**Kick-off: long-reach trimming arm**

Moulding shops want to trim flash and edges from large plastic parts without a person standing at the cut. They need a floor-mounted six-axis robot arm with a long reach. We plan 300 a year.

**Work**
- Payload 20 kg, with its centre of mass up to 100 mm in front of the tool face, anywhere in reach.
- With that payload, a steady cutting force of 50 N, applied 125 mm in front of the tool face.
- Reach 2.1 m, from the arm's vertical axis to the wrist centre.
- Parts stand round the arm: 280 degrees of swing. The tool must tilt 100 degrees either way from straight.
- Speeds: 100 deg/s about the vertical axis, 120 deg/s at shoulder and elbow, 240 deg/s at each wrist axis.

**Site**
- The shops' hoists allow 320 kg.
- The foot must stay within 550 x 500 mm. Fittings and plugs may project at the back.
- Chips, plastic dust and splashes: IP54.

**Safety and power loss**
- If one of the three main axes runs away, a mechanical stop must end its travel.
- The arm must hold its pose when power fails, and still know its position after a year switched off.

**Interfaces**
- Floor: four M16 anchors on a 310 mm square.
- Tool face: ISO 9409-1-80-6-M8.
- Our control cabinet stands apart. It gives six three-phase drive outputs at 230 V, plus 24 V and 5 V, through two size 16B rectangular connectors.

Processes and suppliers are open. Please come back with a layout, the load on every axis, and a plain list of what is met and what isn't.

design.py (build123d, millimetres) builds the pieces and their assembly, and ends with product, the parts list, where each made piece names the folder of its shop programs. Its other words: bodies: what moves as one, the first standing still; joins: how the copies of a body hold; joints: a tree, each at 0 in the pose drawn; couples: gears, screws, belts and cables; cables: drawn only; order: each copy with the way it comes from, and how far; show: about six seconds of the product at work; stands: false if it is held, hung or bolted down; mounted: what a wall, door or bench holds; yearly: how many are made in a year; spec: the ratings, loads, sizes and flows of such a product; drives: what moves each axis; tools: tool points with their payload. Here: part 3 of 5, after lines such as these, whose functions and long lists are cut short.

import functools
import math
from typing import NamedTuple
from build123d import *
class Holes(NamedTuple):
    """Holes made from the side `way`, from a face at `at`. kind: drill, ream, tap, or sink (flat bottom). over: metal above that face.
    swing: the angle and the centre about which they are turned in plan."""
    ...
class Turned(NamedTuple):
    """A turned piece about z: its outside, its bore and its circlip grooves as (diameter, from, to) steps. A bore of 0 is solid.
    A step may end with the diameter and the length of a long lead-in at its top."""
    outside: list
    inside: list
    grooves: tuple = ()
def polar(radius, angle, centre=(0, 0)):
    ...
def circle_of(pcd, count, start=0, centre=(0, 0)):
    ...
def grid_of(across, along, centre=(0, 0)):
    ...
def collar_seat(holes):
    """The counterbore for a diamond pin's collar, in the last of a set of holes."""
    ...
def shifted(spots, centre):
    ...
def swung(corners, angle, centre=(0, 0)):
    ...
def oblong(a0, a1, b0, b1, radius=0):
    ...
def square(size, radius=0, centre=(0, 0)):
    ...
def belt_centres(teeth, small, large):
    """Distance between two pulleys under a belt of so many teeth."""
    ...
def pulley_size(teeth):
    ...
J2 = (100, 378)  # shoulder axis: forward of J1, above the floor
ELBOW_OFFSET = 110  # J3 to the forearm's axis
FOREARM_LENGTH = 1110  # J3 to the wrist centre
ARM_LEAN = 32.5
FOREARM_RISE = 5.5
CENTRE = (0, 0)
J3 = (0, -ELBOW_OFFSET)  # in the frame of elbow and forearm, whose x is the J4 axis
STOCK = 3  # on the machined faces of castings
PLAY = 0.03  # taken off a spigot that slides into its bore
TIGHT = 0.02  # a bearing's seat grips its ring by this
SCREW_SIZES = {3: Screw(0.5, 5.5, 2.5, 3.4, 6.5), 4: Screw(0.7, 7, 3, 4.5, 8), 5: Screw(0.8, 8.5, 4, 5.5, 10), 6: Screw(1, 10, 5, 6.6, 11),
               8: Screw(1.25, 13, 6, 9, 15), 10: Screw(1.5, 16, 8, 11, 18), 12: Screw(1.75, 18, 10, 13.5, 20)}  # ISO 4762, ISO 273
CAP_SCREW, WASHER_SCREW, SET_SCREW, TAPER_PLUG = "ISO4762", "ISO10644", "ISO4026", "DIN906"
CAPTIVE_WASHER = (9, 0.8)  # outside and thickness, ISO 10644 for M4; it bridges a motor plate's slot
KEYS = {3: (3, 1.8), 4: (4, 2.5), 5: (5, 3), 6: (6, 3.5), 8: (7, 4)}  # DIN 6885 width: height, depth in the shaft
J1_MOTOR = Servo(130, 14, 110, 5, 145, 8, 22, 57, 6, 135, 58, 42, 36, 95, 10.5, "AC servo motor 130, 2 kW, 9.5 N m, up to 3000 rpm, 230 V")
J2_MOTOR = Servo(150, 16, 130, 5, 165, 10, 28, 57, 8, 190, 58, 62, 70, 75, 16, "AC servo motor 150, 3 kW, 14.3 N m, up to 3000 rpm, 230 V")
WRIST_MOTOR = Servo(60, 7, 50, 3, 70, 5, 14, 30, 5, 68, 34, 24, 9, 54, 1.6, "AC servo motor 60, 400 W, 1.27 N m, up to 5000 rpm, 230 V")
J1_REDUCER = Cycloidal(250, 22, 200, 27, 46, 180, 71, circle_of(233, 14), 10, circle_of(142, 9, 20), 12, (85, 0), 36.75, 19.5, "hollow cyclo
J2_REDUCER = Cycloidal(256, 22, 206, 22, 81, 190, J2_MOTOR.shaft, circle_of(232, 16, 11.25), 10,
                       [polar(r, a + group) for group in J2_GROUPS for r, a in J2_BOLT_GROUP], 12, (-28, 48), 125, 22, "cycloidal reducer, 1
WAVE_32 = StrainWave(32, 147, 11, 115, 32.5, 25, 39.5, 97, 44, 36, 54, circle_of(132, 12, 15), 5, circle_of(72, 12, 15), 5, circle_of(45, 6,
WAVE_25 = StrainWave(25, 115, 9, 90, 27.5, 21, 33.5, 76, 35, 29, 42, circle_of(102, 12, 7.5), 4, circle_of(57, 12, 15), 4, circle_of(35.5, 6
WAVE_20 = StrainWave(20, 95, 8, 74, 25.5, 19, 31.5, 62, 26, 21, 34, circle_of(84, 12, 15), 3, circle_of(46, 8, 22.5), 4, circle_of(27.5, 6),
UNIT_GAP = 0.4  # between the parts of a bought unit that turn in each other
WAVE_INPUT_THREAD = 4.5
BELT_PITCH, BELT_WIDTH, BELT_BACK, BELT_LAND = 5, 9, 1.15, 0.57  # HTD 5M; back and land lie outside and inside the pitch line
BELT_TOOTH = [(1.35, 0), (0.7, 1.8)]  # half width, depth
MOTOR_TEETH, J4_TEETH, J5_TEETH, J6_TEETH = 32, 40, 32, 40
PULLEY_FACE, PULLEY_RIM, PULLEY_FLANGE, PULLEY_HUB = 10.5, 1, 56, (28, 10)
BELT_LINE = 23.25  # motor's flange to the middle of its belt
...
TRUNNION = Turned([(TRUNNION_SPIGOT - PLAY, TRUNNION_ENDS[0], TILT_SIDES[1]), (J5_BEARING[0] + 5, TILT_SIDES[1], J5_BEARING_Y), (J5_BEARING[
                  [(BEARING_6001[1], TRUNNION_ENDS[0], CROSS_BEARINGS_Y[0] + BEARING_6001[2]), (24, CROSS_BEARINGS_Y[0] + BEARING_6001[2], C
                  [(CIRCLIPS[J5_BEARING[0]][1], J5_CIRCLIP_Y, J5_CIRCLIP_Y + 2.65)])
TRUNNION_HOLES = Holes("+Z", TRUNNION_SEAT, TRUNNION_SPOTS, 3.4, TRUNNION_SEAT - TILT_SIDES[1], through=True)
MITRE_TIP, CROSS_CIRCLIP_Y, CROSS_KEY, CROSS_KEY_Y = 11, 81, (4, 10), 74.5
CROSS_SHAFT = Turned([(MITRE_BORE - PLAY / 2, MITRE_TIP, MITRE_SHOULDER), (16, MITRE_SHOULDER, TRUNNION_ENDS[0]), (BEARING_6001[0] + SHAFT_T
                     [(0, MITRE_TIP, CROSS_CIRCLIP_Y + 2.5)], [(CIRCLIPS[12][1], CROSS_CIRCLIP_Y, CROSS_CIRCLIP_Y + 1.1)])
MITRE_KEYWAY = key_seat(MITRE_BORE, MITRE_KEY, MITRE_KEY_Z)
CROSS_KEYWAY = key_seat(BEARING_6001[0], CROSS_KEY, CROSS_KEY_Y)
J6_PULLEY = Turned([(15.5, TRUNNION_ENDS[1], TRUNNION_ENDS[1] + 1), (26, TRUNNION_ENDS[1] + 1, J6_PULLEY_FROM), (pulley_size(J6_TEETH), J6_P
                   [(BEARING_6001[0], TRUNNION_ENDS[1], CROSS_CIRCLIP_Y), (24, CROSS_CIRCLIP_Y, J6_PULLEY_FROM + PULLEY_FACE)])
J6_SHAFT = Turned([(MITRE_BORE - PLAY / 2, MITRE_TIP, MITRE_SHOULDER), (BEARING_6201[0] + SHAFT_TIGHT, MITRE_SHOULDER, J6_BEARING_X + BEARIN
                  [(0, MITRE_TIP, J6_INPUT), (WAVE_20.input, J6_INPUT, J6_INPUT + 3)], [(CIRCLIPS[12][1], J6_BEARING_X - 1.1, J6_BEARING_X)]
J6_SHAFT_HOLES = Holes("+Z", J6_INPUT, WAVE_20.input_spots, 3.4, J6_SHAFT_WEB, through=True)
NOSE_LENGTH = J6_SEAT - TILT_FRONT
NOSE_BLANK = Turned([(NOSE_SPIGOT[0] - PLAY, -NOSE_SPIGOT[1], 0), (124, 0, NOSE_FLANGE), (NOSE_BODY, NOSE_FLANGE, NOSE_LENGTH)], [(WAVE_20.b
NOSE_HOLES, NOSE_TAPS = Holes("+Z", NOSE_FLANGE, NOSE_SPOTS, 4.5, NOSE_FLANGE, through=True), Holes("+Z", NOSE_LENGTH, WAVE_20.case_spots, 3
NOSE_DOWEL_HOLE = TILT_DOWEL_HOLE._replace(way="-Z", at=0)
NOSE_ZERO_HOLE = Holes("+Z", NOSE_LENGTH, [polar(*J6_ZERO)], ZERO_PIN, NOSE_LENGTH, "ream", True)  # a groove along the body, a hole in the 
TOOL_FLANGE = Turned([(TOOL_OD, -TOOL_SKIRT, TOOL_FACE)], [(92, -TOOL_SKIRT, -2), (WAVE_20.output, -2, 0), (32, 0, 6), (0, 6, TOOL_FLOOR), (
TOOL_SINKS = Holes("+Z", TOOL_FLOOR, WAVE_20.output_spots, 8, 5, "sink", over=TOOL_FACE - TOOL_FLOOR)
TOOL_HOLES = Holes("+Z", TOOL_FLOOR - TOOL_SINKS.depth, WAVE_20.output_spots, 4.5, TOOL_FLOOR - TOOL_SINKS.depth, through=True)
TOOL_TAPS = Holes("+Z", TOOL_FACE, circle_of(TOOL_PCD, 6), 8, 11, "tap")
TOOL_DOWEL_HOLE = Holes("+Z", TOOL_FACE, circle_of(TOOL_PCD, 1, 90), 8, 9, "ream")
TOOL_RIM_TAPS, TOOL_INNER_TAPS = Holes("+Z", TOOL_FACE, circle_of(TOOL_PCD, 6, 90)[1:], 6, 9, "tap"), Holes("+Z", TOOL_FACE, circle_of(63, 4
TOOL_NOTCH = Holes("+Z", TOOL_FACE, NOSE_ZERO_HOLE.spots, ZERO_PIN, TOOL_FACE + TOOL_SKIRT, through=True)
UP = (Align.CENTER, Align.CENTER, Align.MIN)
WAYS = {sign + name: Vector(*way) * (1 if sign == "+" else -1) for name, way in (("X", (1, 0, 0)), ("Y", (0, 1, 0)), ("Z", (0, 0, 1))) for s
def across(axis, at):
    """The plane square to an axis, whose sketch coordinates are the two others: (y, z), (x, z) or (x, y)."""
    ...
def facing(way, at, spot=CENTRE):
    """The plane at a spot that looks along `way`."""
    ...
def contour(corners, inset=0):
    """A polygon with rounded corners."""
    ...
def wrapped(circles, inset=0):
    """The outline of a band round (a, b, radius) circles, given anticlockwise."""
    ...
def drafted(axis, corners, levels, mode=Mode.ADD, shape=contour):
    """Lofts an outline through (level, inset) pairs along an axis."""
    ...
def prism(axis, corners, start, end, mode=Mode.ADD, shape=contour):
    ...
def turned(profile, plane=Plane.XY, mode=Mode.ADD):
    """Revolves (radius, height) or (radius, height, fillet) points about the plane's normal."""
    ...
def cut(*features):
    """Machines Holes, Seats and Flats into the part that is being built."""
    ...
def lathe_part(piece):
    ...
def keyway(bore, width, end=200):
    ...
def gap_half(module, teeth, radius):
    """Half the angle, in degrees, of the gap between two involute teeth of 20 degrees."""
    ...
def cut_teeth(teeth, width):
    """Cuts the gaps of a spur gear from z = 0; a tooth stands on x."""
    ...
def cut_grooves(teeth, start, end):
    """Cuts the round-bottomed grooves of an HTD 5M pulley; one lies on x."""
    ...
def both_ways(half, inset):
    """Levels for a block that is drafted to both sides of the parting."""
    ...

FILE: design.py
@functools.cache
def forearm_body():
    along, rim, end = facing("+X", 0), J4_OD / 2, J4_SEAT + STOCK
    with BuildPart() as body:
        turned([(0, 340), (TUBE_RADIUS, 340), (TUBE_RADIUS, FOREARM_FLARE[0], 40), (rim, FOREARM_FLARE[1], 6), (rim, end), (0, end + 2)], along)
        loft([across("X", x) * wrapped([(0, 0, top), (-y, z, r), (0, z - 0.03 * y, r), (y, z, r)]) for x, top, y, z, r in CHIN_SECTIONS], ruled=True)
        with BuildPart() as flange:
            prism("X", ROOT, ROOT_X - 10, ROOT_X + 30)
            drafted("Y", oblong(ROOT_X - STOCK - 2, ROOT_X + ROOT_FLANGE + 4, -150, 150), both_ways(ELBOW_HALF + 1, 2), Mode.INTERSECT)
        for z in RIB_HEIGHTS:  # ribs behind the roll joint
            side = math.sqrt(TUBE_RADIUS ** 2 - z ** 2)
            loft([across("X", x) * contour([(0, z - RIB_HALF - 2, 0), (y, z - RIB_HALF, 3), (y, z + RIB_HALF, 3), (0, z + RIB_HALF + 2, 0), (-y, z + RIB_HALF, 3), (-y, z - RIB_HALF, 3)])
                  for x, y in ((RIB_START, side - 3), (FOREARM_FLARE[1], math.sqrt(rim ** 2 - z ** 2) - 3))], ruled=True)
        for side in (1, -1):
            rib = [(RIB_START - 20, side * (TUBE_RADIUS - 3), 0), (FOREARM_FLARE[1] + 2, side * (TUBE_RADIUS - 3), 0), (FOREARM_FLARE[1] + 2, side * (rim - 1.5), 0)]
            loft([across("Y", y) * Pos(0, -side * drop) * contour(rib) for y, drop in ((-RIB_HALF - 2, 2), (0, 0), (RIB_HALF + 2, 2))], ruled=True)
        drafted("Y", FOREARM_ZERO_PAD, [(FOREARM_ZERO_FLAT.top, 0.6), (-TUBE_RADIUS, 0)])
        turned([(0, TUBE_RADIUS), (FOREARM_PORT_BOSS / 2 + 1, TUBE_RADIUS), (FOREARM_PORT_BOSS / 2, ELBOW_HALF), (0, ELBOW_HALF)], facing("+Y", 0, FOREARM_PORT.spots[0]))
    return body.part


@functools.cache
def forearm_room():
    """The bore for the roll shaft and the belt's room in the chin."""
    bore, seat = TUBE_RADIUS - FOREARM_WALL, WAVE_32.body / 2 - STOCK
    with BuildPart() as room:
        turned([(0, ROOT_X - 6), (bore, ROOT_X - 6), (bore, FOREARM_BORE.floor - 12, 4), (seat, FOREARM_BORE.floor - 2, 4), (seat, J4_SEAT + 6), (0, J4_SEAT + 6)], facing("+X", 0))
        drafted("X", CHIN_ROOM, [(ROOT_X - 6, 0), (CHIN_ROOM_END, 0), (CHIN_ROOM_END + 8, 8)], shape=wrapped)
        turned(FOREARM_WEB, facing("+X", 0), Mode.SUBTRACT)
    return room.part


def make_forearm():
    with BuildPart() as forearm:
        add(forearm_body())
        add(forearm_room(), mode=Mode.SUBTRACT)
        cut(FOREARM_ROOT_FACE, FOREARM_WEB_FACE, FOREARM_BEARING_BORE, FOREARM_HOLES, FOREARM_DOWEL_HOLES, FOREARM_PLATE_TAPS)
        cut(*FOREARM_SCREW_SEATS["+Y"], *FOREARM_SCREW_SEATS["-Y"], FOREARM_ZERO_FLAT, FOREARM_ZERO_TAPS, FOREARM_ZERO_DOWEL_HOLES, collar_seat(FOREARM_ZERO_DOWEL_HOLES))
        cut(FOREARM_FRONT_FACE, FOREARM_BORE, FOREARM_REDUCER_TAPS, FOREARM_PORT_TAP, FOREARM_PORT)
    return forearm.part


@functools.cache
def wrist_body():
    with BuildPart() as body:
        drafted("Y", WRIST, [(-WRIST_RIM - STOCK, 0.1), (0, -1.4), (WRIST_RIM + STOCK, 0.1)], shape=wrapped)
        turned(WRIST_NECK, facing("+X", 0))
        prism("Y", square(800), -WRIST_RIM - STOCK, WRIST_RIM + STOCK, Mode.INTERSECT)
        drafted("Y", NEAR_POCKET, [(-WRIST_RIM - STOCK - 1, 0), (WRIST_REDUCER_SEAT.floor - STOCK - 3, 1), (WRIST_REDUCER_SEAT.floor - STOCK, 4)], Mode.SUBTRACT, wrapped)
        drafted("Y", FAR_POCKET, [(WRIST_RIM + STOCK + 1, 0), (FAR_POCKET_FLOOR + 3, 0.5), (FAR_POCKET_FLOOR, 3)], Mode.SUBTRACT, wrapped)
    return body.part


@functools.cache
def wrist_room():
    """The motor bay."""
    half = MOTOR_LEDGE - LEDGE_WALL
    with BuildPart() as room:
        drafted("Y", WRIST_ROOM, [(-half, 4), (4 - half, 0), (half - 4, 0), (half, 4)])
        prism("Y", WRIST_BAY, -WRIST_RIM - 8, WRIST_RIM + 8)
        prism("X", WRIST_CABLE_WAY, WRIST_BACK_FACE.top - 1, 40)
    return room.part


@functools.cache
def wrist_fork_gap():
    with BuildPart() as gap:
        prism("Z", oblong(FORK[2], J5[0] + 90, FORK[0] + STOCK, FORK[1], 8), -80, 80)
        near, far = WRIST_REDUCER_SEAT.floor - STOCK - 1, FAR_POCKET_FLOOR + 2
        turned([(0, near), (WAVE_25.body / 2 - STOCK, near), (WAVE_25.body / 2 - STOCK, 0), (J5_BEARING[1] / 2 - 5, 0), (J5_BEARING[1] / 2 - 5, far), (0, far)], facing("+Y", 0, J5))
    return gap.part


def make_wrist_housing():
    with BuildPart() as wrist:
        add(wrist_body())
        add([wrist_room(), wrist_fork_gap()], mode=Mode.SUBTRACT)
        cut(WRIST_BACK_FACE, WRIST_SHOULDER, WRIST_HOLES, WRIST_DOWEL_HOLE, *WRIST_TROUGHS.values(), WRIST_FORK_FACE)
        cut(WRIST_RIMS["-Y"], WRIST_LEDGES["-Y"], WRIST_REDUCER_SEAT, WRIST_REDUCER_BORE, WRIST_REDUCER_TAPS, WRIST_COVER_TAPS["-Y"], WRIST_PLATE_TAPS["-Y"], WRIST_EARTH_TAP)
        cut(WRIST_RIMS["+Y"], WRIST_LEDGES["+Y"], WRIST_BEARING_BORE, WRIST_COVER_TAPS["+Y"], WRIST_PLATE_TAPS["+Y"], WRIST_ZERO_HOLE)
    return wrist.part


@functools.cache
def cover_body():
    with BuildPart() as body:
        drafted("Z", WRIST, [(-STOCK, -0.1), *COVER_SLOPES[1:]], shape=wrapped)
    return body.part


@functools.cache
def cover_room():
    """The belt's room."""
    with BuildPart() as room:
        drafted("Z", COVER_ROOM, [(-STOCK - 1, 0), (9, 0.6), (COVER_HEIGHT - COVER_SKIN - 1, 5.5), (COVER_HEIGHT - COVER_SKIN, 8)], shape=wrapped)
        for spot in COVER_PORTS:
            turned([(0, COVER_BOSS[1]), (COVER_BOSS[0] / 2, COVER_BOSS[1], 1), (COVER_BOSS[0] / 2 + 0.5, COVER_HEIGHT), (0, COVER_HEIGHT)], facing("+Z", 0, spot), Mode.SUBTRACT)
    return room.part


def make_wrist_cover():
    with BuildPart() as cover:
        add(cover_body())
        add(cover_room(), mode=Mode.SUBTRACT)
        cut(COVER_FACE, COVER_HOLES, COVER_SINKS, COVER_PORT_SINKS, COVER_PORT_TAPS)
    return cover.part


@functools.cache
def tilt_body():
    near, far = TILT_SIDES[0] - STOCK, TILT_SIDES[1] + STOCK
    with BuildPart() as body:
        drafted("Y", [(0, 0, TILT_RADIUS), (88, -36, 7), (88, 36, 7)], [(near, 1), (0, 0), (far, 1)], shape=wrapped)
        loft([across("X", x) * contour([(0, -h - 0.8, 0), (w, -h, r), (w, h, r), (0, h + 0.8, 0), (-w, h, r), (-w, -h, r)]) for x, w, h, r in TILT_FLARE], ruled=True)
    return body.part


def make_tilt_housing():
    with BuildPart() as tilt:
        add(tilt_body())
        cut(TILT_NEAR_FACE, TILT_PILOT, TILT_OUTPUT_HOLES, TILT_FAR_FACE, TILT_GEAR_ROOM, TILT_TRUNNION_TAPS, TILT_ZERO_HOLE, TILT_PLUG_TAP)
        cut(TILT_FRONT_FACE, TILT_NOSE_PILOT, TILT_SHAFT_ROOM, TILT_SHAFT_WAY, TILT_BEARING_BORE, TILT_NOSE_TAPS, TILT_DOWEL_HOLE)
    return tilt.part


# ---------------------------------------------------------------- turned pieces

def make_cable_tube():
    with BuildPart() as tube:
        lathe_part(CABLE_TUBE)
        cut(TUBE_HOLES)
    return tube.part


def make_centre_gear():
    with BuildPart() as gear:
        lathe_part(CENTRE_GEAR)
        cut(GEAR_SINKS, GEAR_HOLES)
        cut_teeth(GEAR_TEETH, GEAR_WIDTH)
    return gear.part


def make_pinion():
    with BuildPart() as pinion:
        lathe_part(PINION)
        keyway(J1_MOTOR.shaft, J1_MOTOR.key)
        cut_teeth(PINION_TEETH, PINION_WIDTH)
    return pinion.part


def make_roll_shaft():
    with BuildPart() as shaft:
        lathe_part(J4_SHAFT)
        cut(*J4_KEY_SEATS)
    return shaft.part


def make_roll_hub():
    with BuildPart() as hub:
        lathe_part(J4_HUB)
        keyway(J4_SHAFT_END, J4_KEY[0])
        cut(J4_HUB_SINKS, J4_HUB_HOLES, J4_HUB_TAP)
    return hub.part


def make_j4_pulley():
    with BuildPart() as pulley:
        lathe_part(J4_PULLEY)
        cut_grooves(J4_TEETH, *J4_TEETH_X)
        keyway(J4_SHAFT_END, J4_KEY[0], J4_SHOULDER_X + 1)
        cut(J4_PULLEY_TAP)
    return pulley.part


def make_guide_tube():
    with BuildPart() as tube:
        lathe_part(GUIDE_TUBE)
    return tube.part


def make_forearm_ring():
    with BuildPart() as ring:
        lathe_part(J4_RING)
        cut(J4_RING_SINKS, J4_RING_HOLES)
    return ring.part


def make_wrist_flange():
    with BuildPart() as flange:
        lathe_part(WRIST_FLANGE)
        cut(WRIST_FLANGE_SINKS, WRIST_FLANGE_HOLES, WRIST_FLANGE_TAPS, WRIST_FLANGE_DOWEL_HOLE, WRIST_FLANGE_ZERO_HOLE)
    return flange.part


def make_j5_pulley():
    with BuildPart() as pulley:
        lathe_part(J5_PULLEY)
        cut_grooves(J5_TEETH, J5_PULLEY_FROM, J5_PULLEY_TO)
        cut(J5_PULLEY_SINKS, J5_PULLEY_HOLES)
    return pulley.part


def make_cover_ring():
    with BuildPart() as ring:
        lathe_part(COVER_RING)
        cut(COVER_RING_SINKS, COVER_RING_HOLES, COVER_RING_TAPS)
    return ring.part


def make_dust_disc():
    with BuildPart() as disc:
        lathe_part(DUST_DISC)
        cut(DUST_DISC_HOLES)
    return disc.part


def make_trunnion():
    with BuildPart() as trunnion:
        lathe_part(TRUNNION)
        cut(TRUNNION_HOLES)
    return trunnion.part


def make_cross_shaft():
    with BuildPart() as shaft:
        lathe_part(CROSS_SHAFT)
        cut(MITRE_KEYWAY, CROSS_KEYWAY)
    return shaft.part


def make_j6_pulley():
    with BuildPart() as pulley:
        lathe_part(J6_PULLEY)
        cut_grooves(J6_TEETH, *J6_PULLEY.outside[-1][1:])
        keyway(BEARING_6001[0], CROSS_KEY[0])
    return pulley.part


def make_j6_shaft():
    with BuildPart() as shaft:
        lathe_part(J6_SHAFT)
        cut(MITRE_KEYWAY, J6_SHAFT_HOLES)
    return shaft.part


def make_nose():
    with BuildPart() as nose:
        lathe_part(NOSE_BLANK)
        prism("Z", NOSE, -NOSE_SPIGOT[1] - 1, NOSE_LENGTH + 1, Mode.INTERSECT)
        cut(NOSE_HOLES, NOSE_TAPS, NOSE_DOWEL_HOLE, NOSE_ZERO_HOLE)
    return nose.part


def make_tool_flange():
    with BuildPart() as flange:
        lathe_part(TOOL_FLANGE)
        cut(TOOL_SINKS, TOOL_HOLES, TOOL_TAPS, TOOL_DOWEL_HOLE, TOOL_RIM_TAPS, TOOL_INNER_TAPS, TOOL_NOTCH)
    return flange.part


# ---------------------------------------------------------------- plates, covers and gaskets

def make_connector_panel():
    with BuildPart() as panel:
        prism("Z", PANEL, 0, PANEL_SHEET)
        for cutout in PANEL_CUTOUTS:
            prism("Z", cutout, 0, PANEL_SHEET, Mode.SUBTRACT)
        cut(PANEL_HOLES, PANEL_TAPS, PANEL_STANDOFF_HOLES)
        with Locations(*PANEL_NECK_SPOTS):
            Hole(PANEL_NECK_HOLE / 2)
    return panel.part


def gasket(outside, window, spots, hole):
    with BuildSketch() as flat:
        add(outside)
        add(window, mode=Mode.SUBTRACT)
        with Locations(*spots):
            Circle(hole / 2, mode=Mode.SUBTRACT)
    extrude(flat.sketch, GASKET_SHEET, dir=(0, 0, 1))


def make_panel_gasket():
    with BuildPart() as seal:
        gasket(contour(PANEL), contour(PANEL_WINDOW), PANEL_SPOTS, PANEL_HOLES.d)
    return seal.part


def make_elbow_gasket():
    with BuildPart() as seal:
        gasket(contour(COVER), contour(COVER_WINDOW), COVER_SPOTS, 4.5)
    return seal.part


def make_wrist_gasket():
    with BuildPart() as seal:
        gasket(wrapped(WRIST), wrapped(COVER_ROOM, -2), WRIST_COVER_SPOTS, COVER_HOLES.d)
    return seal.part


def make_floor_plate():
    with BuildPart() as plate:
        Cylinder(FLOOR_PLATE / 2, FLOOR_SHEET, align=UP)
        cut(FLOOR_HOLES)
    return plate.part


def make_encoder_board():
    with BuildPart() as board:
        Box(*BOARD_SIZE, BOARD_SHEET, align=UP)
        cut(BOARD_HOLES)
    return board.part


def make_harness_bracket():
    width, foot, arm = BRACKET
    with BuildPart() as bracket:
        side = [(0, 0, 2 * BRACKET_SHEET), (foot, 0, 0), (foot, BRACKET_SHEET, 0), (BRACKET_SHEET, BRACKET_SHEET, BRACKET_SHEET), (BRACKET_SHEET, arm, 0), (0, arm, 0)]
        prism("X", side, -width / 2, width / 2)
        cut(BRACKET_HOLES, BRACKET_TAP)
    return bracket.part


def make_harness_post():
    with BuildPart() as post:
        prism("Z", POST, 0, POST_SHEET)
        cut(POST_HOLES, POST_TAP)
    return post.part

def make_j2_pressure_plate():
    with BuildPart() as plate:
        prism("Z", J2_PRESSURE_PLATE, 0, J2_PRESSURE_SHEET, shape=wrapped)
        cut(J2_PRESSURE_HOLES)
    return plate.part


def pressure_ring(size, holes):
    bore, outside, thickness = size
    with BuildPart() as ring:
        Cylinder(outside / 2, thickness, align=UP)
        Hole(bore / 2)
        cut(holes)
    return ring.part


def make_j3_pressure_ring():
    return pressure_ring(J3_PRESSURE_RING, J3_PRESSURE_HOLES)


def make_j5_pressure_ring():
    return pressure_ring(J5_PRESSURE_RING, J5_PRESSURE_HOLES)


def rolled_plate(size):
    with BuildPart() as plate:
        with BuildSketch(Plane.XZ):
            with Locations((size.radius, 0)):
                Rectangle(size.sheet, size.height, align=Align.MIN)
        revolve(axis=Axis.Z, revolution_arc=size.arc)
    return plate.part


def make_direction_plate():
    return rolled_plate(J1_PLATE)


def make_j4_direction_plate():
    return rolled_plate(J4_PLATE)


def make_j6_direction_plate():
    return rolled_plate(J6_PLATE)


def make_stop_dog():
    with BuildPart() as dog:
        prism("Z", DOG, 0, DOG_SHEET)
        cut(DOG_HOLES)
    return dog.part


def make_end_washer():
    with BuildPart() as washer:
        Cylinder(END_WASHER[0] / 2, END_WASHER[1], align=UP)
        Hole(SCREW_SIZES[6].hole / 2)
    return washer.part


def make_elbow_cap():
    with BuildPart() as cap:
        prism("Z", CAP, *CAP_SHEET, shape=wrapped)
        Cylinder(CAP_BOSS[0] / 2, CAP_BOSS[1], align=UP)
        cut(CAP_RECESS, CAP_HOLE, CAP_NIPPLE_HOLE)
    return cap.part


def make_elbow_cover():
    with BuildPart() as cover:
        prism("Z", COVER, 0, COVER_SHEET)
        with Locations(*COVER_SPOTS):
            Hole(SCREW_SIZES[4].hole / 2)
        with Locations(GROMMET_SPOT):
            Hole(GROMMET / 2)
        cut(COVER_STANDOFF_HOLES)
    return cover.part


def motor_plate(outline, slots):
    with BuildPart() as plate:
        with BuildSketch():
            add(contour(outline))
            with Locations(*slots):
                SlotOverall(*MOTOR_PLATE_SLOT, mode=Mode.SUBTRACT)
        extrude(amount=MOTOR_PLATE_SHEET)
        cut(MOTOR_PLATE_BORE, MOTOR_PLATE_TAPS)
    return plate.part


def make_motor_plate():
    return motor_plate(MOTOR_PLATE, grid_of(*MOTOR_PLATE_SCREWS))


def make_j4_motor_plate():
    return motor_plate(J4_MOTOR_PLATE, J4_PLATE_SCREWS)


def make_zero_block():
    with BuildPart() as block:
        prism("Z", ZERO_BLOCK, 0, ZERO_BLOCK_SHEET)
        cut(ZERO_BLOCK_RELIEF, ZERO_BLOCK_HOLES, ZERO_BLOCK_DOWEL_HOLES, ZERO_BLOCK_PIN_HOLE)
    return block.part


# ---------------------------------------------------------------- bought: motors

def ring_of(outside, bore, start, end, mode=Mode.ADD):
    return turned([(bore / 2, start), (outside / 2, start), (outside / 2, end), (bore / 2, end)], mode=mode)


def servo_section(motor, inset=0):
    """A square with its corners drawn in for the screws."""
    half, head = motor.frame / 2 - inset, SCREW_SIZES[motor.screw].head
    notch = polar(motor.pcd / 2, 45)[0] - head / 2 - 2 - inset
    quarter = [(half, notch, 2), (notch, notch, head / 2), (notch, half, 2)]
    return [corner for turn in (0, 90, 180, 270) for corner in swung(quarter, turn)]


def cooling_ribs(half, places, width, start, end):
    for side in (1, -1):
        for place in places:
            prism("Z", square(width, 0, (side * half, place)), start, end, Mode.SUBTRACT)


def plug_block(motor):
    """Width and height of the power plug's square foot."""
    return 0.42 * motor.frame, max(9, 0.62 * motor.plug)


def encoder_half(motor):
    return 0.4 * motor.frame


def power_terminal(motor, side):
    width, height = plug_block(motor)
    return side * width / 2, motor.frame / 2 + min(height / 2, 18), -motor.plug_at


def encoder_terminal(motor, side):
    return side * 9, -encoder_half(motor) - 4.5, -motor.stator - motor.brake - motor.encoder / 2


@functools.cache
def make_servo_stator(motor):
    (width, height), half = plug_block(motor), motor.frame / 2
    with BuildPart() as stator:
        prism("Z", servo_section(motor), -motor.stator, -motor.flange)
        cooling_ribs(half, [k * motor.frame / 9 for k in range(-2, 3)], motor.frame / 26, -motor.stator + 6, -motor.flange - 6)
        prism("Z", square(motor.frame, motor.frame / 14), -motor.flange, 0)
        lathe_part(Turned([(motor.pilot - PLAY, -1, motor.spigot)], [(0, -1, motor.spigot)]))
        prism("Y", square(width, 4, (0, -motor.plug_at)), half - 1, half + height)
        if motor.plug > height:
            neck = motor.plug - height
            turned([(0, 0), (0.4 * width, 0), (0.4 * width, neck / 4), (0.36 * width, neck / 4), (0.36 * width, neck, 2), (0, neck)], facing("+Y", half + height, (0, -motor.plug_at)))
        cut(Holes("+Z", 0, circle_of(motor.pcd, 4, 45), SCREW_SIZES[motor.screw].hole, motor.flange, through=True))
        ring_of(motor.shaft + 6.1, 0, -motor.stator, motor.spigot, Mode.SUBTRACT)
        ring_of(0.5 * motor.frame + 2 * UNIT_GAP, 0, -motor.stator + 8 - UNIT_GAP, -motor.flange - 4 + UNIT_GAP, Mode.SUBTRACT)
    return stator.part


@functools.cache
def make_servo_brake(motor):
    middle = -motor.stator - motor.brake / 2
    with BuildPart() as brake:
        prism("Z", servo_section(motor, 1), -motor.stator - motor.brake, -motor.stator)
        ring_of(motor.shaft + 2 * UNIT_GAP, 0, -motor.stator - motor.brake, -motor.stator, Mode.SUBTRACT)
        ring_of(0.6 * motor.frame + 2, 0, middle - 3 - UNIT_GAP, middle + 3 + UNIT_GAP, Mode.SUBTRACT)
    return brake.part


@functools.cache
def make_servo_encoder(motor):
    half, top = encoder_half(motor), -motor.stator - motor.brake
    with BuildPart() as encoder:
        drafted("Z", square(2 * half, 0.42 * half), [(top - motor.encoder, 2), (top - motor.encoder + 2, 0), (top, 0)])
        cooling_ribs(half, [-k * half / 8 for k in (1, 2, 3, 4)], half / 16, top - motor.encoder, top - 3)
        prism("Y", square(18, 2, (0, top - motor.encoder / 2)), -half - 9, -half + 1)
        ring_of(0.5 * motor.frame, 0, top - motor.encoder / 2, top, Mode.SUBTRACT)
    return encoder.part


def add_key(shaft, width, start, end):
    prism("X", oblong(-width / 2, width / 2, start, end, width / 2), shaft / 2 - KEYS[width][1], shaft / 2 - KEYS[width][1] + KEYS[width][0])


@functools.cache
def make_servo_rotor(motor):
    """Shaft with its key, magnet core, brake disc and code disc."""
    middle, tail, core = -motor.stator - motor.brake / 2, -motor.stator - motor.brake - motor.encoder / 4, (-motor.stator + 8, -motor.flange - 4)
    steps = [(0.4 * motor.frame, tail - 2, tail), (motor.shaft, tail, middle - 3), (0.6 * motor.frame, middle - 3, middle + 3), (motor.shaft, middle + 3, 1 - motor.stator),
             (motor.shaft + 6, 1 - motor.stator, core[0]), (0.5 * motor.frame, *core), (motor.shaft + 6, core[1], motor.spigot + 1), (motor.shaft - PLAY / 2, motor.spigot + 1, motor.reach)]
    with BuildPart() as rotor:
        lathe_part(Turned(steps, [(0, tail - 2, motor.reach)]))
        add_key(motor.shaft, motor.key, motor.spigot + 6, motor.reach - 3)
        cut(shaft_tap(motor))
    return rotor.part


def shaft_tap(motor):
    return Holes("+Z", motor.reach, [CENTRE], 6 if motor.shaft > 16 else 5, 16, "tap")


# ---------------------------------------------------------------- bought: reducers

def cycloidal_taps(unit):
    return Holes("+Z", unit.face, unit.output_spots, unit.output_screw, 2 * unit.output_screw, "tap")


def make_cycloidal_case(unit):
    top, bore = unit.face - 9, unit.output + 2 * UNIT_GAP
    with BuildPart() as case:
        lathe_part(Turned([(unit.body - PLAY, -unit.back, 0), (unit.od, 0, unit.flange), (unit.body, unit.flange, top)],
                          [(bore, -unit.back, 2 - UNIT_GAP), (bore + 8, 2 - UNIT_GAP, 12 + UNIT_GAP), (bore, 12 + UNIT_GAP, top)]))
        cut(Holes("+Z", unit.flange, unit.case_spots, SCREW_SIZES[unit.case_screw].hole, unit.flange, through=True))
    return case.part


def input_journal(unit):
    return unit.input + 14


def make_cycloidal_output(unit):
    """That of J1 carries its hollow input sleeve; the others leave room for an input gear."""
    bore = input_journal(unit) + 2 * UNIT_GAP
    sleeve = [(bore, -unit.back, -10 - UNIT_GAP), (bore + 10, -10 - UNIT_GAP, UNIT_GAP), (bore, UNIT_GAP, 8 + UNIT_GAP), (unit.input, 8 + UNIT_GAP, unit.face)]
    with BuildPart() as output:
        lathe_part(Turned([(unit.output - PLAY, -unit.back, 2), (unit.output + 8, 2, 12), (unit.output - PLAY, 12, unit.face)],
                          sleeve if unit is J1_REDUCER else [(unit.input + 2 * UNIT_GAP, -unit.back, unit.face)]))
        cut(cycloidal_taps(unit), Holes("+Z", unit.face, [unit.port], GREASE_WAY, 20))
        if unit.dowel:
            cut(Holes("+Z", unit.face, unit.dowel_spots, unit.dowel, 1.2 * unit.dowel, "ream"))
    return output.part


J1_INPUT_TAPS = Holes("-Z", J1_SEAT - GEAR_Z, GEAR_SPOTS, 6, 8, "tap", True)


def make_j1_input():
    """The hollow sleeve with the flange for the centre gear."""
    journal, end = input_journal(J1_REDUCER), J1_INPUT_TAPS.at
    with BuildPart() as sleeve:
        lathe_part(Turned([(112, end, end + 8), (journal, end + 8, -10), (journal + 10, -10, 0), (journal, 0, 8)], [(GEAR_PILOT, end, end + 4), (J1_REDUCER.input, end + 4, 8)]))
        cut(J1_INPUT_TAPS)
    return sleeve.part


def make_input_gear(unit, motor, seat):
    """It is keyed and screwed to the motor's shaft and has no bearing of its own: its teeth float in the reducer's planets. z = 0 is the motor's face."""
    start, web, end = motor.spigot + 2, motor.reach + INPUT_WEB, seat + INPUT_END
    with BuildPart() as gear:
        lathe_part(Turned([(input_journal(unit), start, web), (unit.input, web, end)], [(motor.shaft, start, motor.reach), (SCREW_SIZES[6].hole, motor.reach, web), (SCREW_SIZES[6].sink, web, end)]))
        keyway(motor.shaft, motor.key, motor.reach)
    return gear.part


def wave_output_taps(unit):
    return Holes("+Z", unit.face, unit.output_spots, unit.output_screw, 1.5 * unit.output_screw, "tap")


def wave_input_taps(unit):
    return Holes("-Z", -unit.end, unit.input_spots, unit.input_screw, WAVE_INPUT_THREAD, "tap")


def make_wave_case(unit):
    top, bore, hub = unit.face - 3, unit.output + 2 * UNIT_GAP, unit.input + 2 * UNIT_GAP
    with BuildPart() as case:
        lathe_part(Turned([(unit.body - PLAY, -unit.back, 0), (unit.od - PLAY, 0, unit.flange), (unit.body - PLAY, unit.flange, top)],
                          [(hub, -unit.back, -12 - UNIT_GAP), (bore, -12 - UNIT_GAP, 2 - UNIT_GAP), (bore + 5, 2 - UNIT_GAP, 8 + UNIT_GAP), (bore, 8 + UNIT_GAP, top)]))
        cut(Holes("+Z", unit.flange, unit.case_spots, unit.case_screw + 0.5, unit.flange, through=True))
    return case.part


def make_wave_output(unit):
    with BuildPart() as output:
        lathe_part(Turned([(unit.output - PLAY, -12, 2), (unit.output + 5, 2, 8), (unit.output - PLAY, 8, unit.face)],
                          [(unit.output - 4, -12, UNIT_GAP), (unit.shaft + 2 * UNIT_GAP, UNIT_GAP, unit.face)]))
        cut(wave_output_taps(unit))
    return output.part


def make_wave_input(unit):
    with BuildPart() as shaft:
        lathe_part(Turned([(unit.input - PLAY, -unit.end, -12), (unit.output - 4 - 2 * UNIT_GAP, -12, 0), (unit.shaft, 0, unit.face - 1)], [(unit.bore, -unit.end, unit.face - 1)]))
        cut(wave_input_taps(unit))
    return shaft.part


# ---------------------------------------------------------------- bought: belts, pulleys and mitre gears

def make_belt(teeth, driven):
    """An endless belt about the motor's pulley at the origin and the driven one on x."""
    centres, small, large = belt_centres(teeth, MOTOR_TEETH, driven), MOTOR_TEETH * BELT_PITCH / math.tau, driven * BELT_PITCH / math.tau
    lean = math.asin((large - small) / centres)
    wrap, run = small * (math.pi / 2 - lean), centres * math.cos(lean)

    def place(along, out):
        angle = math.pi - min(along, wrap) / small - max(along - wrap - run, 0) / large
        share = min(max(along - wrap, 0) / run, 1)
        radius = small + (large - small) * share + out
        return centres * share + radius * math.cos(angle), radius * math.sin(angle)
    tooth = [(-half, depth) for half, depth in BELT_TOOTH] + BELT_TOOTH[::-1]
    upper = [place(k * BELT_PITCH + half, -BELT_LAND - depth) for k in range(teeth // 2 + 1) for half, depth in tooth][len(BELT_TOOTH):-len(BELT_TOOTH)]
    with BuildPart() as belt:
        with BuildSketch():
            add(wrapped([(0, 0, small), (centres, 0, large)], -BELT_BACK))
            Polygon(*[(a, -b) for a, b in upper], *upper[::-1], align=None, mode=Mode.SUBTRACT)
        extrude(amount=BELT_WIDTH / 2, both=True)
    return belt.part


PULLEY_START = BELT_LINE - PULLEY_FACE / 2 - PULLEY_RIM - PULLEY_HUB[1]
PULLEY_TAP = Holes("+Y", PULLEY_HUB[0] / 2, [(0, PULLEY_START + PULLEY_HUB[1] / 2)], 5, 8, "tap", True)


@functools.cache
def make_motor_pulley():
    start, end = BELT_LINE - PULLEY_FACE / 2, BELT_LINE + PULLEY_FACE / 2
    with BuildPart() as pulley:
        ring_of(pulley_size(MOTOR_TEETH), WRIST_MOTOR.shaft, start, end)
        cut_grooves(MOTOR_TEETH, start, end)
        ring_of(PULLEY_FLANGE, WRIST_MOTOR.shaft, start - PULLEY_RIM, start)
        ring_of(PULLEY_FLANGE, WRIST_MOTOR.shaft, end, end + PULLEY_RIM)
        ring_of(PULLEY_HUB[0], WRIST_MOTOR.shaft, PULLEY_START, start - PULLEY_RIM)
        keyway(WRIST_MOTOR.shaft, WRIST_MOTOR.key)
        cut(PULLEY_TAP)
    return pulley.part


MITRE_TAP = Holes("+X", MITRE_HUB / 2, [(0, MITRE_SCREW_Z)], 4, 6, "tap", True)


@functools.cache
def make_mitre_gear():
    """The pitch cone's apex is the origin; a gap lies on x."""
    m, cone = MITRE_MODULE, MITRE_MODULE * MITRE_TEETH / math.sqrt(2)
    toe, teeth = 1 - MITRE_FACE / cone, MITRE_TEETH * math.sqrt(2)
    heel = lambda height, share=1: (share * (cone + height) / math.sqrt(2), share * (cone - height) / math.sqrt(2))
    flank = [polar(cone + height * m, gap_half(m, teeth, cone + height * m)) for height in (-1.25, -0.7, -0.3, 0.1, 0.5, 0.9, 1.3)]
    outline = [(a - cone, -b) for a, b in flank] + [(a - cone, b) for a, b in flank[::-1]]
    back_cone = Plane((0, 0, 0), x_dir=(1, 0, -1), z_dir=(1, 0, 1))
    with BuildPart() as gear:
        front, rear = heel(-1.6 * m, toe), heel(-2.4 * m)
        turned([(MITRE_BORE / 2, front[1]), front, heel(m, toe), heel(m), rear, (MITRE_HUB / 2, rear[1]), (MITRE_HUB / 2, MITRE_BACK), (MITRE_BORE / 2, MITRE_BACK)])
        gap = loft([back_cone.offset(share * cone) * contour([(share * a, share * b, 0) for a, b in outline]) for share in (0.65, 1.1)], ruled=True, mode=Mode.PRIVATE)
        add([gap.rotate(Axis.Z, 360 * k / MITRE_TEETH) for k in range(MITRE_TEETH)], mode=Mode.SUBTRACT)
        keyway(MITRE_BORE, MITRE_KEY[0])
        cut(MITRE_TAP)
    return gear.part


# ---------------------------------------------------------------- bought: bearings, seals, fittings and fasteners

@functools.cache
def make_inner_ring(size):
    """With the balls and their seals, which stand back from the faces."""
    bore, outside, width = size
    shoulder, track = bore + 0.32 * (outside - bore), bore + 0.7 * (outside - bore)
    with BuildPart() as ring:
        lathe_part(Turned([(shoulder, 0, 0.4), (track - 0.1, 0.4, width / 3), (track + 1.4, width / 3, 2 * width / 3), (track - 0.1, 2 * width / 3, width - 0.4), (shoulder, width - 0.4, width)], [(bore, 0, width)]))
    return ring.part


@functools.cache
def make_outer_ring(size):
    bore, outside, width = size
    track, race = bore + 0.7 * (outside - bore), width / 3 - 0.05
    with BuildPart() as ring:
        lathe_part(Turned([(outside, 0, width)], [(track, 0, race), (track + 1.5, race, width - race), (track, width - race, width)]))
    return ring.part


def make_lip_seal(size):
    """DIN 3760 A: the air side lies on z = 0, the lip looks up."""
    bore, room, width = size[0] / 2, (size[1] - size[0]) / 2, size[2]
    case = [(0.93, 0), (1, 0.1), (1, 0.9), (0.93, 1), (0.72, 1), (0.72, 0.28)]
    lip = [(0.3, 0.28), (0.25, 0.42), (0.4, 0.62), (0.36, 0.88), (0.23, 0.95), (0, 0.72), (0.2, 0.28), (0.22, 0)]
    with BuildPart() as seal:
        turned([(bore + a * room, b * width) for a, b in case] + [(bore + a * width, b * width) for a, b in lip])
    return seal.part


def make_o_ring(bore):
    with BuildPart() as ring:
        Torus((bore + CORD) / 2, CORD / 2)
    return ring.part


def make_circlip(shaft):
    thickness, groove, width, lug = CIRCLIPS[shaft]
    with BuildPart() as ring:
        with BuildSketch():
            with Locations((0, 0.2 * width)):
                Circle(groove / 2 + 0.8 * width)
            Rectangle(3 * lug, groove / 2 + lug, align=(Align.CENTER, Align.MAX))
            Circle(groove / 2 + lug, mode=Mode.INTERSECT)
            Circle(groove / 2, mode=Mode.SUBTRACT)
            Rectangle(lug, groove, align=(Align.CENTER, Align.MAX), mode=Mode.SUBTRACT)
        extrude(amount=thickness)
    return ring.part


@functools.cache
def make_key(shaft, size):
    with BuildPart() as key:
        add_key(shaft, size[0], -size[1] / 2, size[1] / 2)
    return key.part


@functools.cache
def make_buffer():
    """Its steel plate lies on z = 0."""
    (d, length), (stud, reach) = BUFFER, BUFFER_STUD
    with BuildPart() as buffer:
        turned([(0, -reach), (stud / 2 - 0.6, -reach), (stud / 2, 0.6 - reach), (stud / 2, 0), (d / 2, 0), (d / 2, length, 2), (0, length)])
    return buffer.part


@functools.cache
def make_washer(size):
    with BuildPart() as washer:
        ring_of(size[1], size[0], 0, size[2])
    return washer.part


@functools.cache
def make_earth_lug():
    d, start, end = LUG_SLEEVE
    with BuildPart() as lug:
        add(make_washer(LUG_RING))
        prism("Z", oblong(LUG_RING[0] / 2 + 0.5, start + 2, -1.7, 1.7), 0, LUG_RING[2])
        turned([(0, start), (d / 2, start), (d / 2, end, 0.3), (0, end)], facing("+X", 0, (0, d / 2 + 0.05)))
    return lug.part


@functools.cache
def make_nipple():
    """DIN 71412 A."""
    with BuildPart() as nipple:
        with BuildSketch():
            RegularPolygon(5.5, 6, major_radius=False)
        extrude(amount=3)
        turned([(1, -5.5), (4.4, -5.5), (5, -4.9), (5, 0), (3, 3), (2.45, 4.4), (2.45, 5.8), (3.25, 6.8), (3.25, 7.9), (1.6, 10.5), (1, 10.5)])
    return nipple.part


def make_cap_plug():
    hole, head, height = CAP_PLUG
    with BuildPart() as plug:
        turned([(0, 0), (hole / 2 - 1.5, 0), (hole / 2 - 1.5, -7), (hole / 2 - 0.5, -7), (hole / 2 + 0.15, -6), (hole / 2 + 0.15, 0), (head / 2, 0), (head / 2, height, 1), (0, height)])
    return plug.part


def cable_holes(ways, place):
    """One hole for each (point of a cable, diameter), in a piece that lies at `place`."""
    for (_, at, _), d in ways:
        with Locations(tuple((place.inverse() * Pos(at)).position)[:2]):
            Hole(d / 2)


def make_grommet():
    groove, lip = GROMMET / 2 + 0.15, 2.2
    with BuildPart() as grommet:
        turned([(0, -lip), (groove + 3.5, -lip, 0.9), (groove + 3.5, 0, 0.9), (groove, 0), (groove, COVER_SHEET), (groove + 3.5, COVER_SHEET, 0.9), (groove + 3.5, COVER_SHEET + lip, 0.9), (0, COVER_SHEET + lip)])
        cable_holes(THROUGH_GROMMET, GROMMET_AT)
    return grommet.part


@functools.cache
def make_port_grommet():
    (bore, lip, height), groove, wall = PORT_GROMMET, ARM_PORT / 2 + 0.15, ARM_ROOM_LEVELS[0][0] - ARM_FACE
    with BuildPart() as grommet:
        turned([(bore / 2, -height, 2), (lip / 2, -height, 1), (lip / 2, 0), (groove, 0), (groove, wall), (lip / 2, wall), (lip / 2, wall + height, 1), (bore / 2, wall + height, 2)])
    return grommet.part


def make_tube_bush():
    bore, collar, height, length = TUBE_BUSH
    with BuildPart() as bush:
        turned([(bore / 2, -height, 4), (collar / 2, -height, 1), (collar / 2, 0), (TUBE_ID / 2 + TIGHT, 0), (TUBE_ID / 2 + TIGHT, length - 1), (TUBE_ID / 2 - 0.5, length), (bore / 2, length, 1)])
    return bush.part


def rubber_insert(size, ways, place, squeeze=GRIP_SQUEEZE):
    with BuildPart() as insert:
        Cylinder(size[0] / 2 + squeeze, size[1], align=UP)
        cable_holes(ways, place)
    return insert.part


def make_cable_entry():
    return rubber_insert(CABLE_ENTRY, THROUGH_ENTRY, ENTRY_AT)


def make_cable_grip():
    return rubber_insert(CABLE_GRIP, THROUGH_GRIP, GRIP_AT)


@functools.cache
def make_clip_insert():
    return rubber_insert((LARGE_CLIP.bore, CLIP_WIDTH), THROUGH_CLIP, CLIP_INSERTS_AT[0], CLIP_SQUEEZE)


@functools.cache
def make_clip(size):
    """The screw stands on the origin, the bundle runs along y."""
    with BuildPart() as clip:
        with BuildSketch(Plane.XZ):
            add(contour(oblong(-8, size.arm, 0, CLIP_LEGS)))
            with Locations((size.arm, size.height)):
                Circle(size.height)
                Circle(size.bore / 2, mode=Mode.SUBTRACT)
        extrude(amount=CLIP_WIDTH / 2, both=True)
        cut(Holes("+Z", CLIP_LEGS, [CENTRE], 6.4, CLIP_LEGS, through=True))
    return clip.part


def centred(width, height, radius):
    return oblong(-width / 2, width / 2, -height / 2, height / 2, radius)


@functools.cache
def make_plug_housing():
    """Bulkhead housing with its insert and two locking levers."""
    width, height, reach = PLUG_HOUSING
    with BuildPart() as housing:
        prism("Z", centred(*PLUG_FLANGE[:2], 5), 0, PLUG_FLANGE[2])
        drafted("Z", centred(width, height, 6), [(PLUG_FLANGE[2], 0), (reach, 1.5)])
        prism("Z", centred(*PLUG_INSERT[:2], 2), -PLUG_INSERT[2], 0)
        prism("Z", centred(*PLUG_HOOD[:2], 5), reach - 14, reach, Mode.SUBTRACT)
        for side in (1, -1):
            prism("Y", shifted(centred(8, 30, 3), (side * (width / 2 + 2), reach - 12)), -11, 11)
        cut(Holes("+Z", PLUG_FLANGE[2], grid_of(*PLUG_SCREWS), 4.5, PLUG_FLANGE[2], through=True))
    return housing.part


@functools.cache
def make_plug_hood():
    width, height, reach = PLUG_HOOD
    with BuildPart() as hood:
        drafted("Z", centred(width, height, 5), [(PLUG_HOUSING[2] - 14, 0), (PLUG_HOUSING[2] + 6, 0), (reach, 3)])
        cut(Holes("+Z", reach, [CENTRE], 32, 12))
    return hood.part


def make_elbow_socket():
    """Its ears lie on z = 0, where the leads go in."""
    (d, length), (ear, sheet), (nose, depth) = SOCKET, SOCKET_EARS, ELBOW_PLUG_NOSE
    with BuildPart() as socket:
        turned([(0, 0), (d / 2, 0), (d / 2, length), (nose / 2, length), (nose / 2, length - depth), (0, length - depth)])
        prism("Z", centred(2 * SOCKET_SCREWS[0][0] + ear, ear, ear / 2), 0, sheet)
        cut(Holes("+Z", sheet, SOCKET_SCREWS, 4.5, sheet, through=True))
    return socket.part


def make_elbow_plug():
    """z = 0 is the socket's mouth."""
    d, (nose, depth), (ring, width) = SOCKET[0], ELBOW_PLUG_NOSE, ELBOW_PLUG_RING
    with BuildPart() as plug:
        turned([(0, -depth), (nose / 2 - 0.1, -depth, 1), (nose / 2 - 0.1, 0), (d / 2, 0), (d / 2, ELBOW_PLUG, 3), (0, ELBOW_PLUG)])
        turned([(d / 2 + 0.1, -width / 2), (ring / 2, -width / 2, 1), (ring / 2, width / 2, 1), (d / 2 - 1, width / 2), (d / 2 - 1, 1), (d / 2 + 0.1, 1)])
    return plug.part


def make_battery():
    with BuildPart() as cell:
        turned([(0, 0), (CELL[0] / 2, 0, 0.5), (CELL[0] / 2, CELL[1], 0.5), (0, CELL[1])])
    return cell.part


def make_battery_box():
    (length, width, height), (neck, bore, reach) = BATTERY_BOX, BATTERY_NECK
    with BuildPart() as box:
        prism("Z", centred(length, width, 5), 0, height)
        prism("Z", centred(2 * BATTERY_SCREWS[0][0] + 10, 10, 5), 0, BATTERY_EARS)
        turned([(0, -reach), (neck / 2, -reach, 0.5), (neck / 2, 0), (0, 0)], facing("+Z", 0, (BATTERY_NECK_X, 0)))
        prism("Z", oblong(CELL_START - 0.2, CELL_START + CELL[1] + 0.2, -CELL[0] / 2 - 0.2, CELL[0] / 2 + 0.2), BATTERY_WALL, height, Mode.SUBTRACT)
        prism("Z", oblong(BATTERY_NECK_X - bore, CELL_START, -neck / 2, neck / 2), BATTERY_WALL, height, Mode.SUBTRACT)
        cut(Holes("+Z", BATTERY_WALL, [(BATTERY_NECK_X, 0)], bore, BATTERY_WALL + reach, through=True), Holes("+Z", BATTERY_EARS, BATTERY_SCREWS, 4.5, BATTERY_EARS, through=True), BATTERY_LID_TAPS)
    return box.part


def make_battery_lid():
    with BuildPart() as lid:
        prism("Z", centred(*BATTERY_BOX[:2], 5), 0, BATTERY_WALL)
        cut(Holes("+Z", BATTERY_WALL, BATTERY_LID_SCREWS, 3.4, BATTERY_WALL, through=True))
    return lid.part


@functools.cache
def make_standoff(size, thread):
    with BuildPart() as standoff:
        ring_of(size[0], thread, 0, size[1])
    return standoff.part


@functools.cache
def make_dowel(d, length):
    with BuildPart() as dowel:
        Cylinder(d / 2, length, align=UP)
        chamfer(dowel.edges().filter_by(GeomType.CIRCLE), d / 10)
    return dowel.part


@functools.cache
def make_diamond_pin(d, neck, length):
    """Its head bears along x only; along y it is relieved, and lets its hole stray 0.1 each way."""
    shank, radius, land, lead = (d + DIAMOND_PRESS) / 2, (d - PLAY) / 2, DIAMOND_LAND * d / 2, d / 10
    collar, seat = (d + COLLAR[0]) / 2, neck - COLLAR_SEAT[1]
    head = seat + COLLAR[1]
    ridge = land + radius * math.tan(math.radians(DIAMOND_FLANK))
    with BuildPart() as pin:
        turned([(0, 0), (shank - lead, 0), (shank, lead), (shank, seat), (collar, seat), (collar, head), (radius, head), (radius, length - lead), (radius - lead, length), (0, length)])
        for turn in (0, 180):
            prism("Z", swung([(-radius, land, 0), (0, ridge, 0), (radius, land, 0), (radius, d, 0), (-radius, d, 0)], turn), head, length, Mode.SUBTRACT)
    return pin.part


@functools.cache
def make_screw(standard, d, length):
    """ISO 4762 cap screw, ISO 4026 set screw or DIN 906 taper plug; the origin lies under the head, or else on the top."""
    size, tip, slope = SCREW_SIZES[d], min(0.12 * d, 0.6), 0.5 / PLUG_TAPER if standard == TAPER_PLUG else 0
    top, end = d / 2 + slope * PLUG_MAKE_UP, d / 2 + slope * (PLUG_MAKE_UP + tip - length)
    head = [(size.head / 2, 0), (size.head / 2, 0.9 * d), (size.head / 2 - 0.1 * d, d), (0, d)] if standard == CAP_SCREW else [(0, 0)]
    with BuildPart() as screw:
        turned([(0, -length), (end - tip, -length), (end, tip - length), (top, 0), *head])
        with BuildSketch(Plane.XY.offset(head[-1][1])):
            RegularPolygon(size.key / 2 if standard == CAP_SCREW else d / 4, 6, major_radius=False)
        extrude(amount=-0.55 * d if standard == CAP_SCREW else -0.45 * d, mode=Mode.SUBTRACT)
    return screw.part


@functools.cache
def make_washer_screw(d, length):
    """ISO 10644 cap screw with its captive washer; the origin lies under the washer."""
    outside, thickness = CAPTIVE_WASHER
    with BuildPart() as screw:
        Cylinder(outside / 2, thickness, align=UP)
        add(up(thickness) * make_screw(CAP_SCREW, d, length))
    return screw.part


# ---------------------------------------------------------------- where the pieces lie

def on(frame, way, at, spot=CENTRE, turn=0):
    """The place on a frame's plane that looks along `way`."""
    return frame * facing(way, at, spot).location * Rot(0, 0, turn)


def up(z):
    return Pos(0, 0, z)


def heading(frame, way):
    """A frame's way, by name or as a vector, in the product."""
    return (frame * Pos(WAYS.get(way, way))).position - frame.position


def in_corner(frame, seat):
    """The place of the O-ring behind a bore's chamfer."""
    return on(frame, seat.way, seat.top, seat.spot) * up(-CORD_SUNK)


def stuck_on(frame, plate):
    return frame * up(plate.z) * Rot(0, 0, plate.middle - plate.arc / 2)


def clip_middle(place, clip):
    return (place * Pos(clip.arm, 0, clip.height)).position


WORLD = Location()
ARM_AT = on(WORLD, "-Y", 0, J2, 90 + ARM_LEAN)
FORE_AT = Pos((ARM_AT * Pos(ARM_J3)).position) * Rot(0, -FOREARM_RISE, 0) * up(ELBOW_OFFSET)
WRIST_AT, TILT_AT = FORE_AT * Pos(WRIST_X, 0), FORE_AT * Pos(FOREARM_LENGTH, 0)
J4_AXIS, J5_AXIS, J6_AXIS = on(FORE_AT, "+X", 0), on(TILT_AT, "+Y", 0), on(TILT_AT, "+X", 0)
SQUEEZE = (GASKET_SHEET - GASKET) / 2

PANEL_AT = on(WORLD, "+X", PANEL_BACK)
BOARD_AT, BATTERY_AT, BRACKET_AT = PANEL_AT * Pos(*BOARD_SPOT, STANDOFF[1]), on(WORLD, "-X", PANEL_BACK, BATTERY_SPOT), PANEL_AT * Pos(*BRACKET_SPOT, PANEL_SHEET)
CELL_AT, BATTERY_LID_AT = on(BATTERY_AT, "+X", CELL_START, (0, BATTERY_WALL + CELL[0] / 2)), BATTERY_AT * up(BATTERY_BOX[2])
PLUGS_AT = [on(WORLD, "-X", PANEL_BACK, spot) for spot in PLUG_SPOTS]
J1_UNIT, J2_UNIT, J3_UNIT = on(WORLD, "-Z", J1_SEAT), on(WORLD, "-Y", J2_SEAT, J2), on(FORE_AT, "-Y", J3_SEAT, J3)
J4_UNIT, J5_UNIT, J6_UNIT = J4_AXIS * up(J4_SEAT), J5_AXIS * up(J5_SEAT), J6_AXIS * up(J6_SEAT)
J1_MOTOR_AT, J2_MOTOR_AT, J3_MOTOR_AT = on(WORLD, "-Z", J1_MOTOR_Z, J1_MOTOR_SPOT, 180), on(WORLD, "-Y", J2_MOTOR_Y, J2), on(FORE_AT, "-Y", J3_MOTOR_Y, J3, 180)
J4_MOTOR_AT, J5_MOTOR_AT, J6_MOTOR_AT = on(FORE_AT, "+X", J4_MOTOR_X, J4_MOTOR_SPOT), on(WRIST_AT, "-Y", -MOTOR_LEDGE, J5_MOTOR_SPOT), on(WRIST_AT, "+Y", MOTOR_LEDGE, J6_MOTOR_SPOT)
WRIST_MOTORS_AT, MOTOR_PLATES_AT = [J4_MOTOR_AT, J5_MOTOR_AT, J6_MOTOR_AT], [J4_MOTOR_AT * Rot(0, 0, 90), J5_MOTOR_AT, J6_MOTOR_AT]

PINION_AT = on(WORLD, "+Z", PINION_Z, J1_MOTOR_SPOT, 180 / PINION_TEETH)
J3_ROTOR_AT = on(FORE_AT, "-Y", J3_MOTOR_Y, J3)
CAP_AT, COVER_AT = ARM_AT * Pos(*ARM_J3, ARM_CAP_Z), on(FORE_AT, "-Y", COVER_Y + GASKET + COVER_SHEET)
J4_HUB_AT, J5_PULLEY_AT = J4_UNIT * up(-WAVE_32.end), on(J5_UNIT, "-Z", -WAVE_25.end)
J6_SHAFT_AT = J6_AXIS * Rot(0, 0, 180 / MITRE_TEETH)
WRIST_FLANGE_AT, NOSE_AT, TOOL_AT = J4_UNIT * up(WAVE_32.face), J6_AXIS * up(TILT_FRONT), J6_UNIT * up(WAVE_20.face)
ZERO_BLOCK_AT = on(FORE_AT, "-Y", ZERO_BLOCK_Y, (J4_SEAT, 0))
WRIST_COVERS_AT = [on(WRIST_AT, "-Y", -WRIST_RIM - GASKET), on(WRIST_AT, "+Y", WRIST_RIM + GASKET)]
BUFFERS_AT = [frame * stop.tap.places[0] for frame, stops in ((WORLD, BASE_STOPS), (ARM_AT, J2_STOPS + J3_STOPS)) for stop in stops]
EARTHS_AT = [on(WORLD, "-Z", DECK_UNDER, BASE_EARTH_TAP.spots[0], -EARTH_ANGLE), on(ARM_AT, "-Z", ARM_BOSS_Z, ARM_EARTH, 180), on(WRIST_AT, "-Y", -MOTOR_LEDGE, WRIST_EARTH_TAP.spots[0], 195)]
ENTRY_AT, GROMMET_AT, GRIP_AT = up(TURRET_TUBE_WAY.floor - CABLE_ENTRY[1]), COVER_AT * Pos(GROMMET_SPOT), WRIST_FLANGE_AT * up(GUIDE_SEAT)
SOCKET_AT, POST_AT = GROMMET_AT * up(SOCKET_STANDOFF[1]), on(WORLD, "-Y", CLIP_LUG_Y + POST_SHEET)
LARGE_CLIPS_AT = [BRACKET_AT * BRACKET_TAP.places[0], TURRET_CLIP_TAPS.places[0]]
CLIP_INSERTS_AT = [on(Pos(clip_middle(place, LARGE_CLIP)), way, -CLIP_WIDTH / 2, turn=turn) for place, way, turn in zip(LARGE_CLIPS_AT, ("+X", "+Z"), (0, 90))]
CLIPS_AT = [on(WORLD, "+Y", CLIP_LUG_Y + POST_SHEET, POST_TAP.spots[0], -POST_CLIP_LEAN), *[on(ARM_AT, "-Z", ARM_BOSS_Z, spot, 90) for spot in ARM_CLIPS], on(FORE_AT, "+Y", ELBOW_HALF, ELBOW_CLIP_TAP.spots[0], -90)]
NIPPLES_AT = [on(frame, tap.way, tap.at, tap.spots[0]) for frame, tap in zip((WORLD, ARM_AT, ARM_AT), (BASE_NIPPLE_TAP, *ARM_NIPPLE_TAPS))]


class Screws(NamedTuple):
    """A set of screws on one body, put in from the side `way` of a frame; their heads bear at the level `at`."""
    body: str
    d: int
    length: int
    frame: Location
    way: str
    at: float
    spots: list = (CENTRE,)
    standard: str = CAP_SCREW


def flange_screws(body, length, frame, unit):
    return Screws(body, unit.case_screw, length, frame, "+Z", unit.flange, unit.case_spots)


def motor_screws(body, length, frame, motor):
    return Screws(body, motor.screw, length, frame, "-Z", -motor.flange, circle_of(motor.pcd, 4, 45))


def set_screw(body, length, frame, tap, shaft):
    return Screws(body, tap.d, length, frame, tap.way, math.copysign(shaft / 2 + length, tap.at), tap.spots, SET_SCREW)


def screw_plug(body, frame, tap):
    return Screws(body, tap.d, PLUG_LENGTH, frame, tap.way, tap.at, tap.spots, TAPER_PLUG)


# Cap screws are class 12.9, those of the motor plates 10.9. All screws but the earths' and the battery lid's go in with thread locker, which also seals those that pass a gasket;
# the reducers' output faces get flange sealant
SCREWS = {
    "Floor screw": Screws("base", 4, 10, WORLD, "-Z", FLOOR_SEAT - FLOOR_SHEET, FLOOR_HOLES.spots),
    "Panel screw": Screws("base", 5, 12, WORLD, "-X", PANEL_BACK, PANEL_SPOTS),
    "Connector screw": Screws("base", 4, 10, PANEL_AT, "-Z", -PLUG_FLANGE[2], PLUG_SCREW_SPOTS),
    "Board screw": Screws("base", 3, 6, BOARD_AT, "+Z", BOARD_SHEET, BOARD_HOLES.spots),
    "Battery screw": Screws("base", 4, 8, BATTERY_AT, "+Z", BATTERY_EARS, BATTERY_SCREWS),
    "Battery lid screw": Screws("base", 3, 8, BATTERY_LID_AT, "+Z", BATTERY_WALL, BATTERY_LID_SCREWS),
    "Tube screw": Screws("base", 5, 12, WORLD, "-Z", DECK_UNDER - TUBE_FLANGE[1], TUBE_HOLES.spots),
    "Bracket screw": Screws("base", 4, 8, BRACKET_AT, "+Z", BRACKET_SHEET, BRACKET_HOLES.spots),
    "Base clip screw": Screws("base", 6, 8, LARGE_CLIPS_AT[0], "+Z", CLIP_LEGS),
    "Earth screw": Screws("base", 5, 8, EARTHS_AT[0], "+Z", LUG_RING[2] + EARTH_WASHER[2]),
    "J1 output screw": Screws("base", 12, 35, WORLD, "-Z", DECK_UNDER, BASE_OUTPUT_HOLES.spots),
    "J1 case screw": flange_screws("turret", 40, J1_UNIT, J1_REDUCER),
    "Ring screw": Screws("turret", 10, 60, WORLD, "-Z", RING_UNDER + RING_SINKS.depth, RING_SPOTS),
    "Gear screw": Screws("J1 gear", 6, 16, WORLD, "+Z", GEAR_Z + GEAR_WIDTH - GEAR_SINKS.depth, GEAR_SPOTS),
    "Pinion screw": Screws("J1 rotor", 6, 16, PINION_AT, "-Z", -END_WASHER[1]),
    "J1 motor screw": motor_screws("turret", 25, J1_MOTOR_AT, J1_MOTOR),
    "J1 grease plug": screw_plug("turret", WORLD, TURRET_PLUG_TAP),
    "J2 grease plug": screw_plug("turret", WORLD, TURRET_VENT_TAP),
    "Dog screw": Screws("turret", 8, 25, WORLD, "+X", DOG_FACE + DOG_SHEET, DOG_HOLES.spots),
    "Turret clip screw": Screws("turret", 6, 12, LARGE_CLIPS_AT[1], "+Z", CLIP_LEGS),
    "Post screw": Screws("turret", 6, 16, POST_AT, "-Z", 0, POST_HOLES.spots),
    "Post clip screw": Screws("turret", 6, 8, CLIPS_AT[0], "+Z", CLIP_LEGS),
    "J2 case screw": flange_screws("turret", 40, J2_UNIT, J2_REDUCER),
    "J2 motor screw": motor_screws("turret", 30, J2_MOTOR_AT, J2_MOTOR),
    "J2 gear screw": Screws("J2 rotor", 6, 25, J2_MOTOR_AT, "+Z", J2_MOTOR.reach + INPUT_WEB),
    "J2 output screw": Screws("upper arm", 12, 50, ARM_AT, "+Z", ARM_J2_PLATE_SEAT.floor + J2_PRESSURE_SHEET, ARM_J2_HOLES.spots),
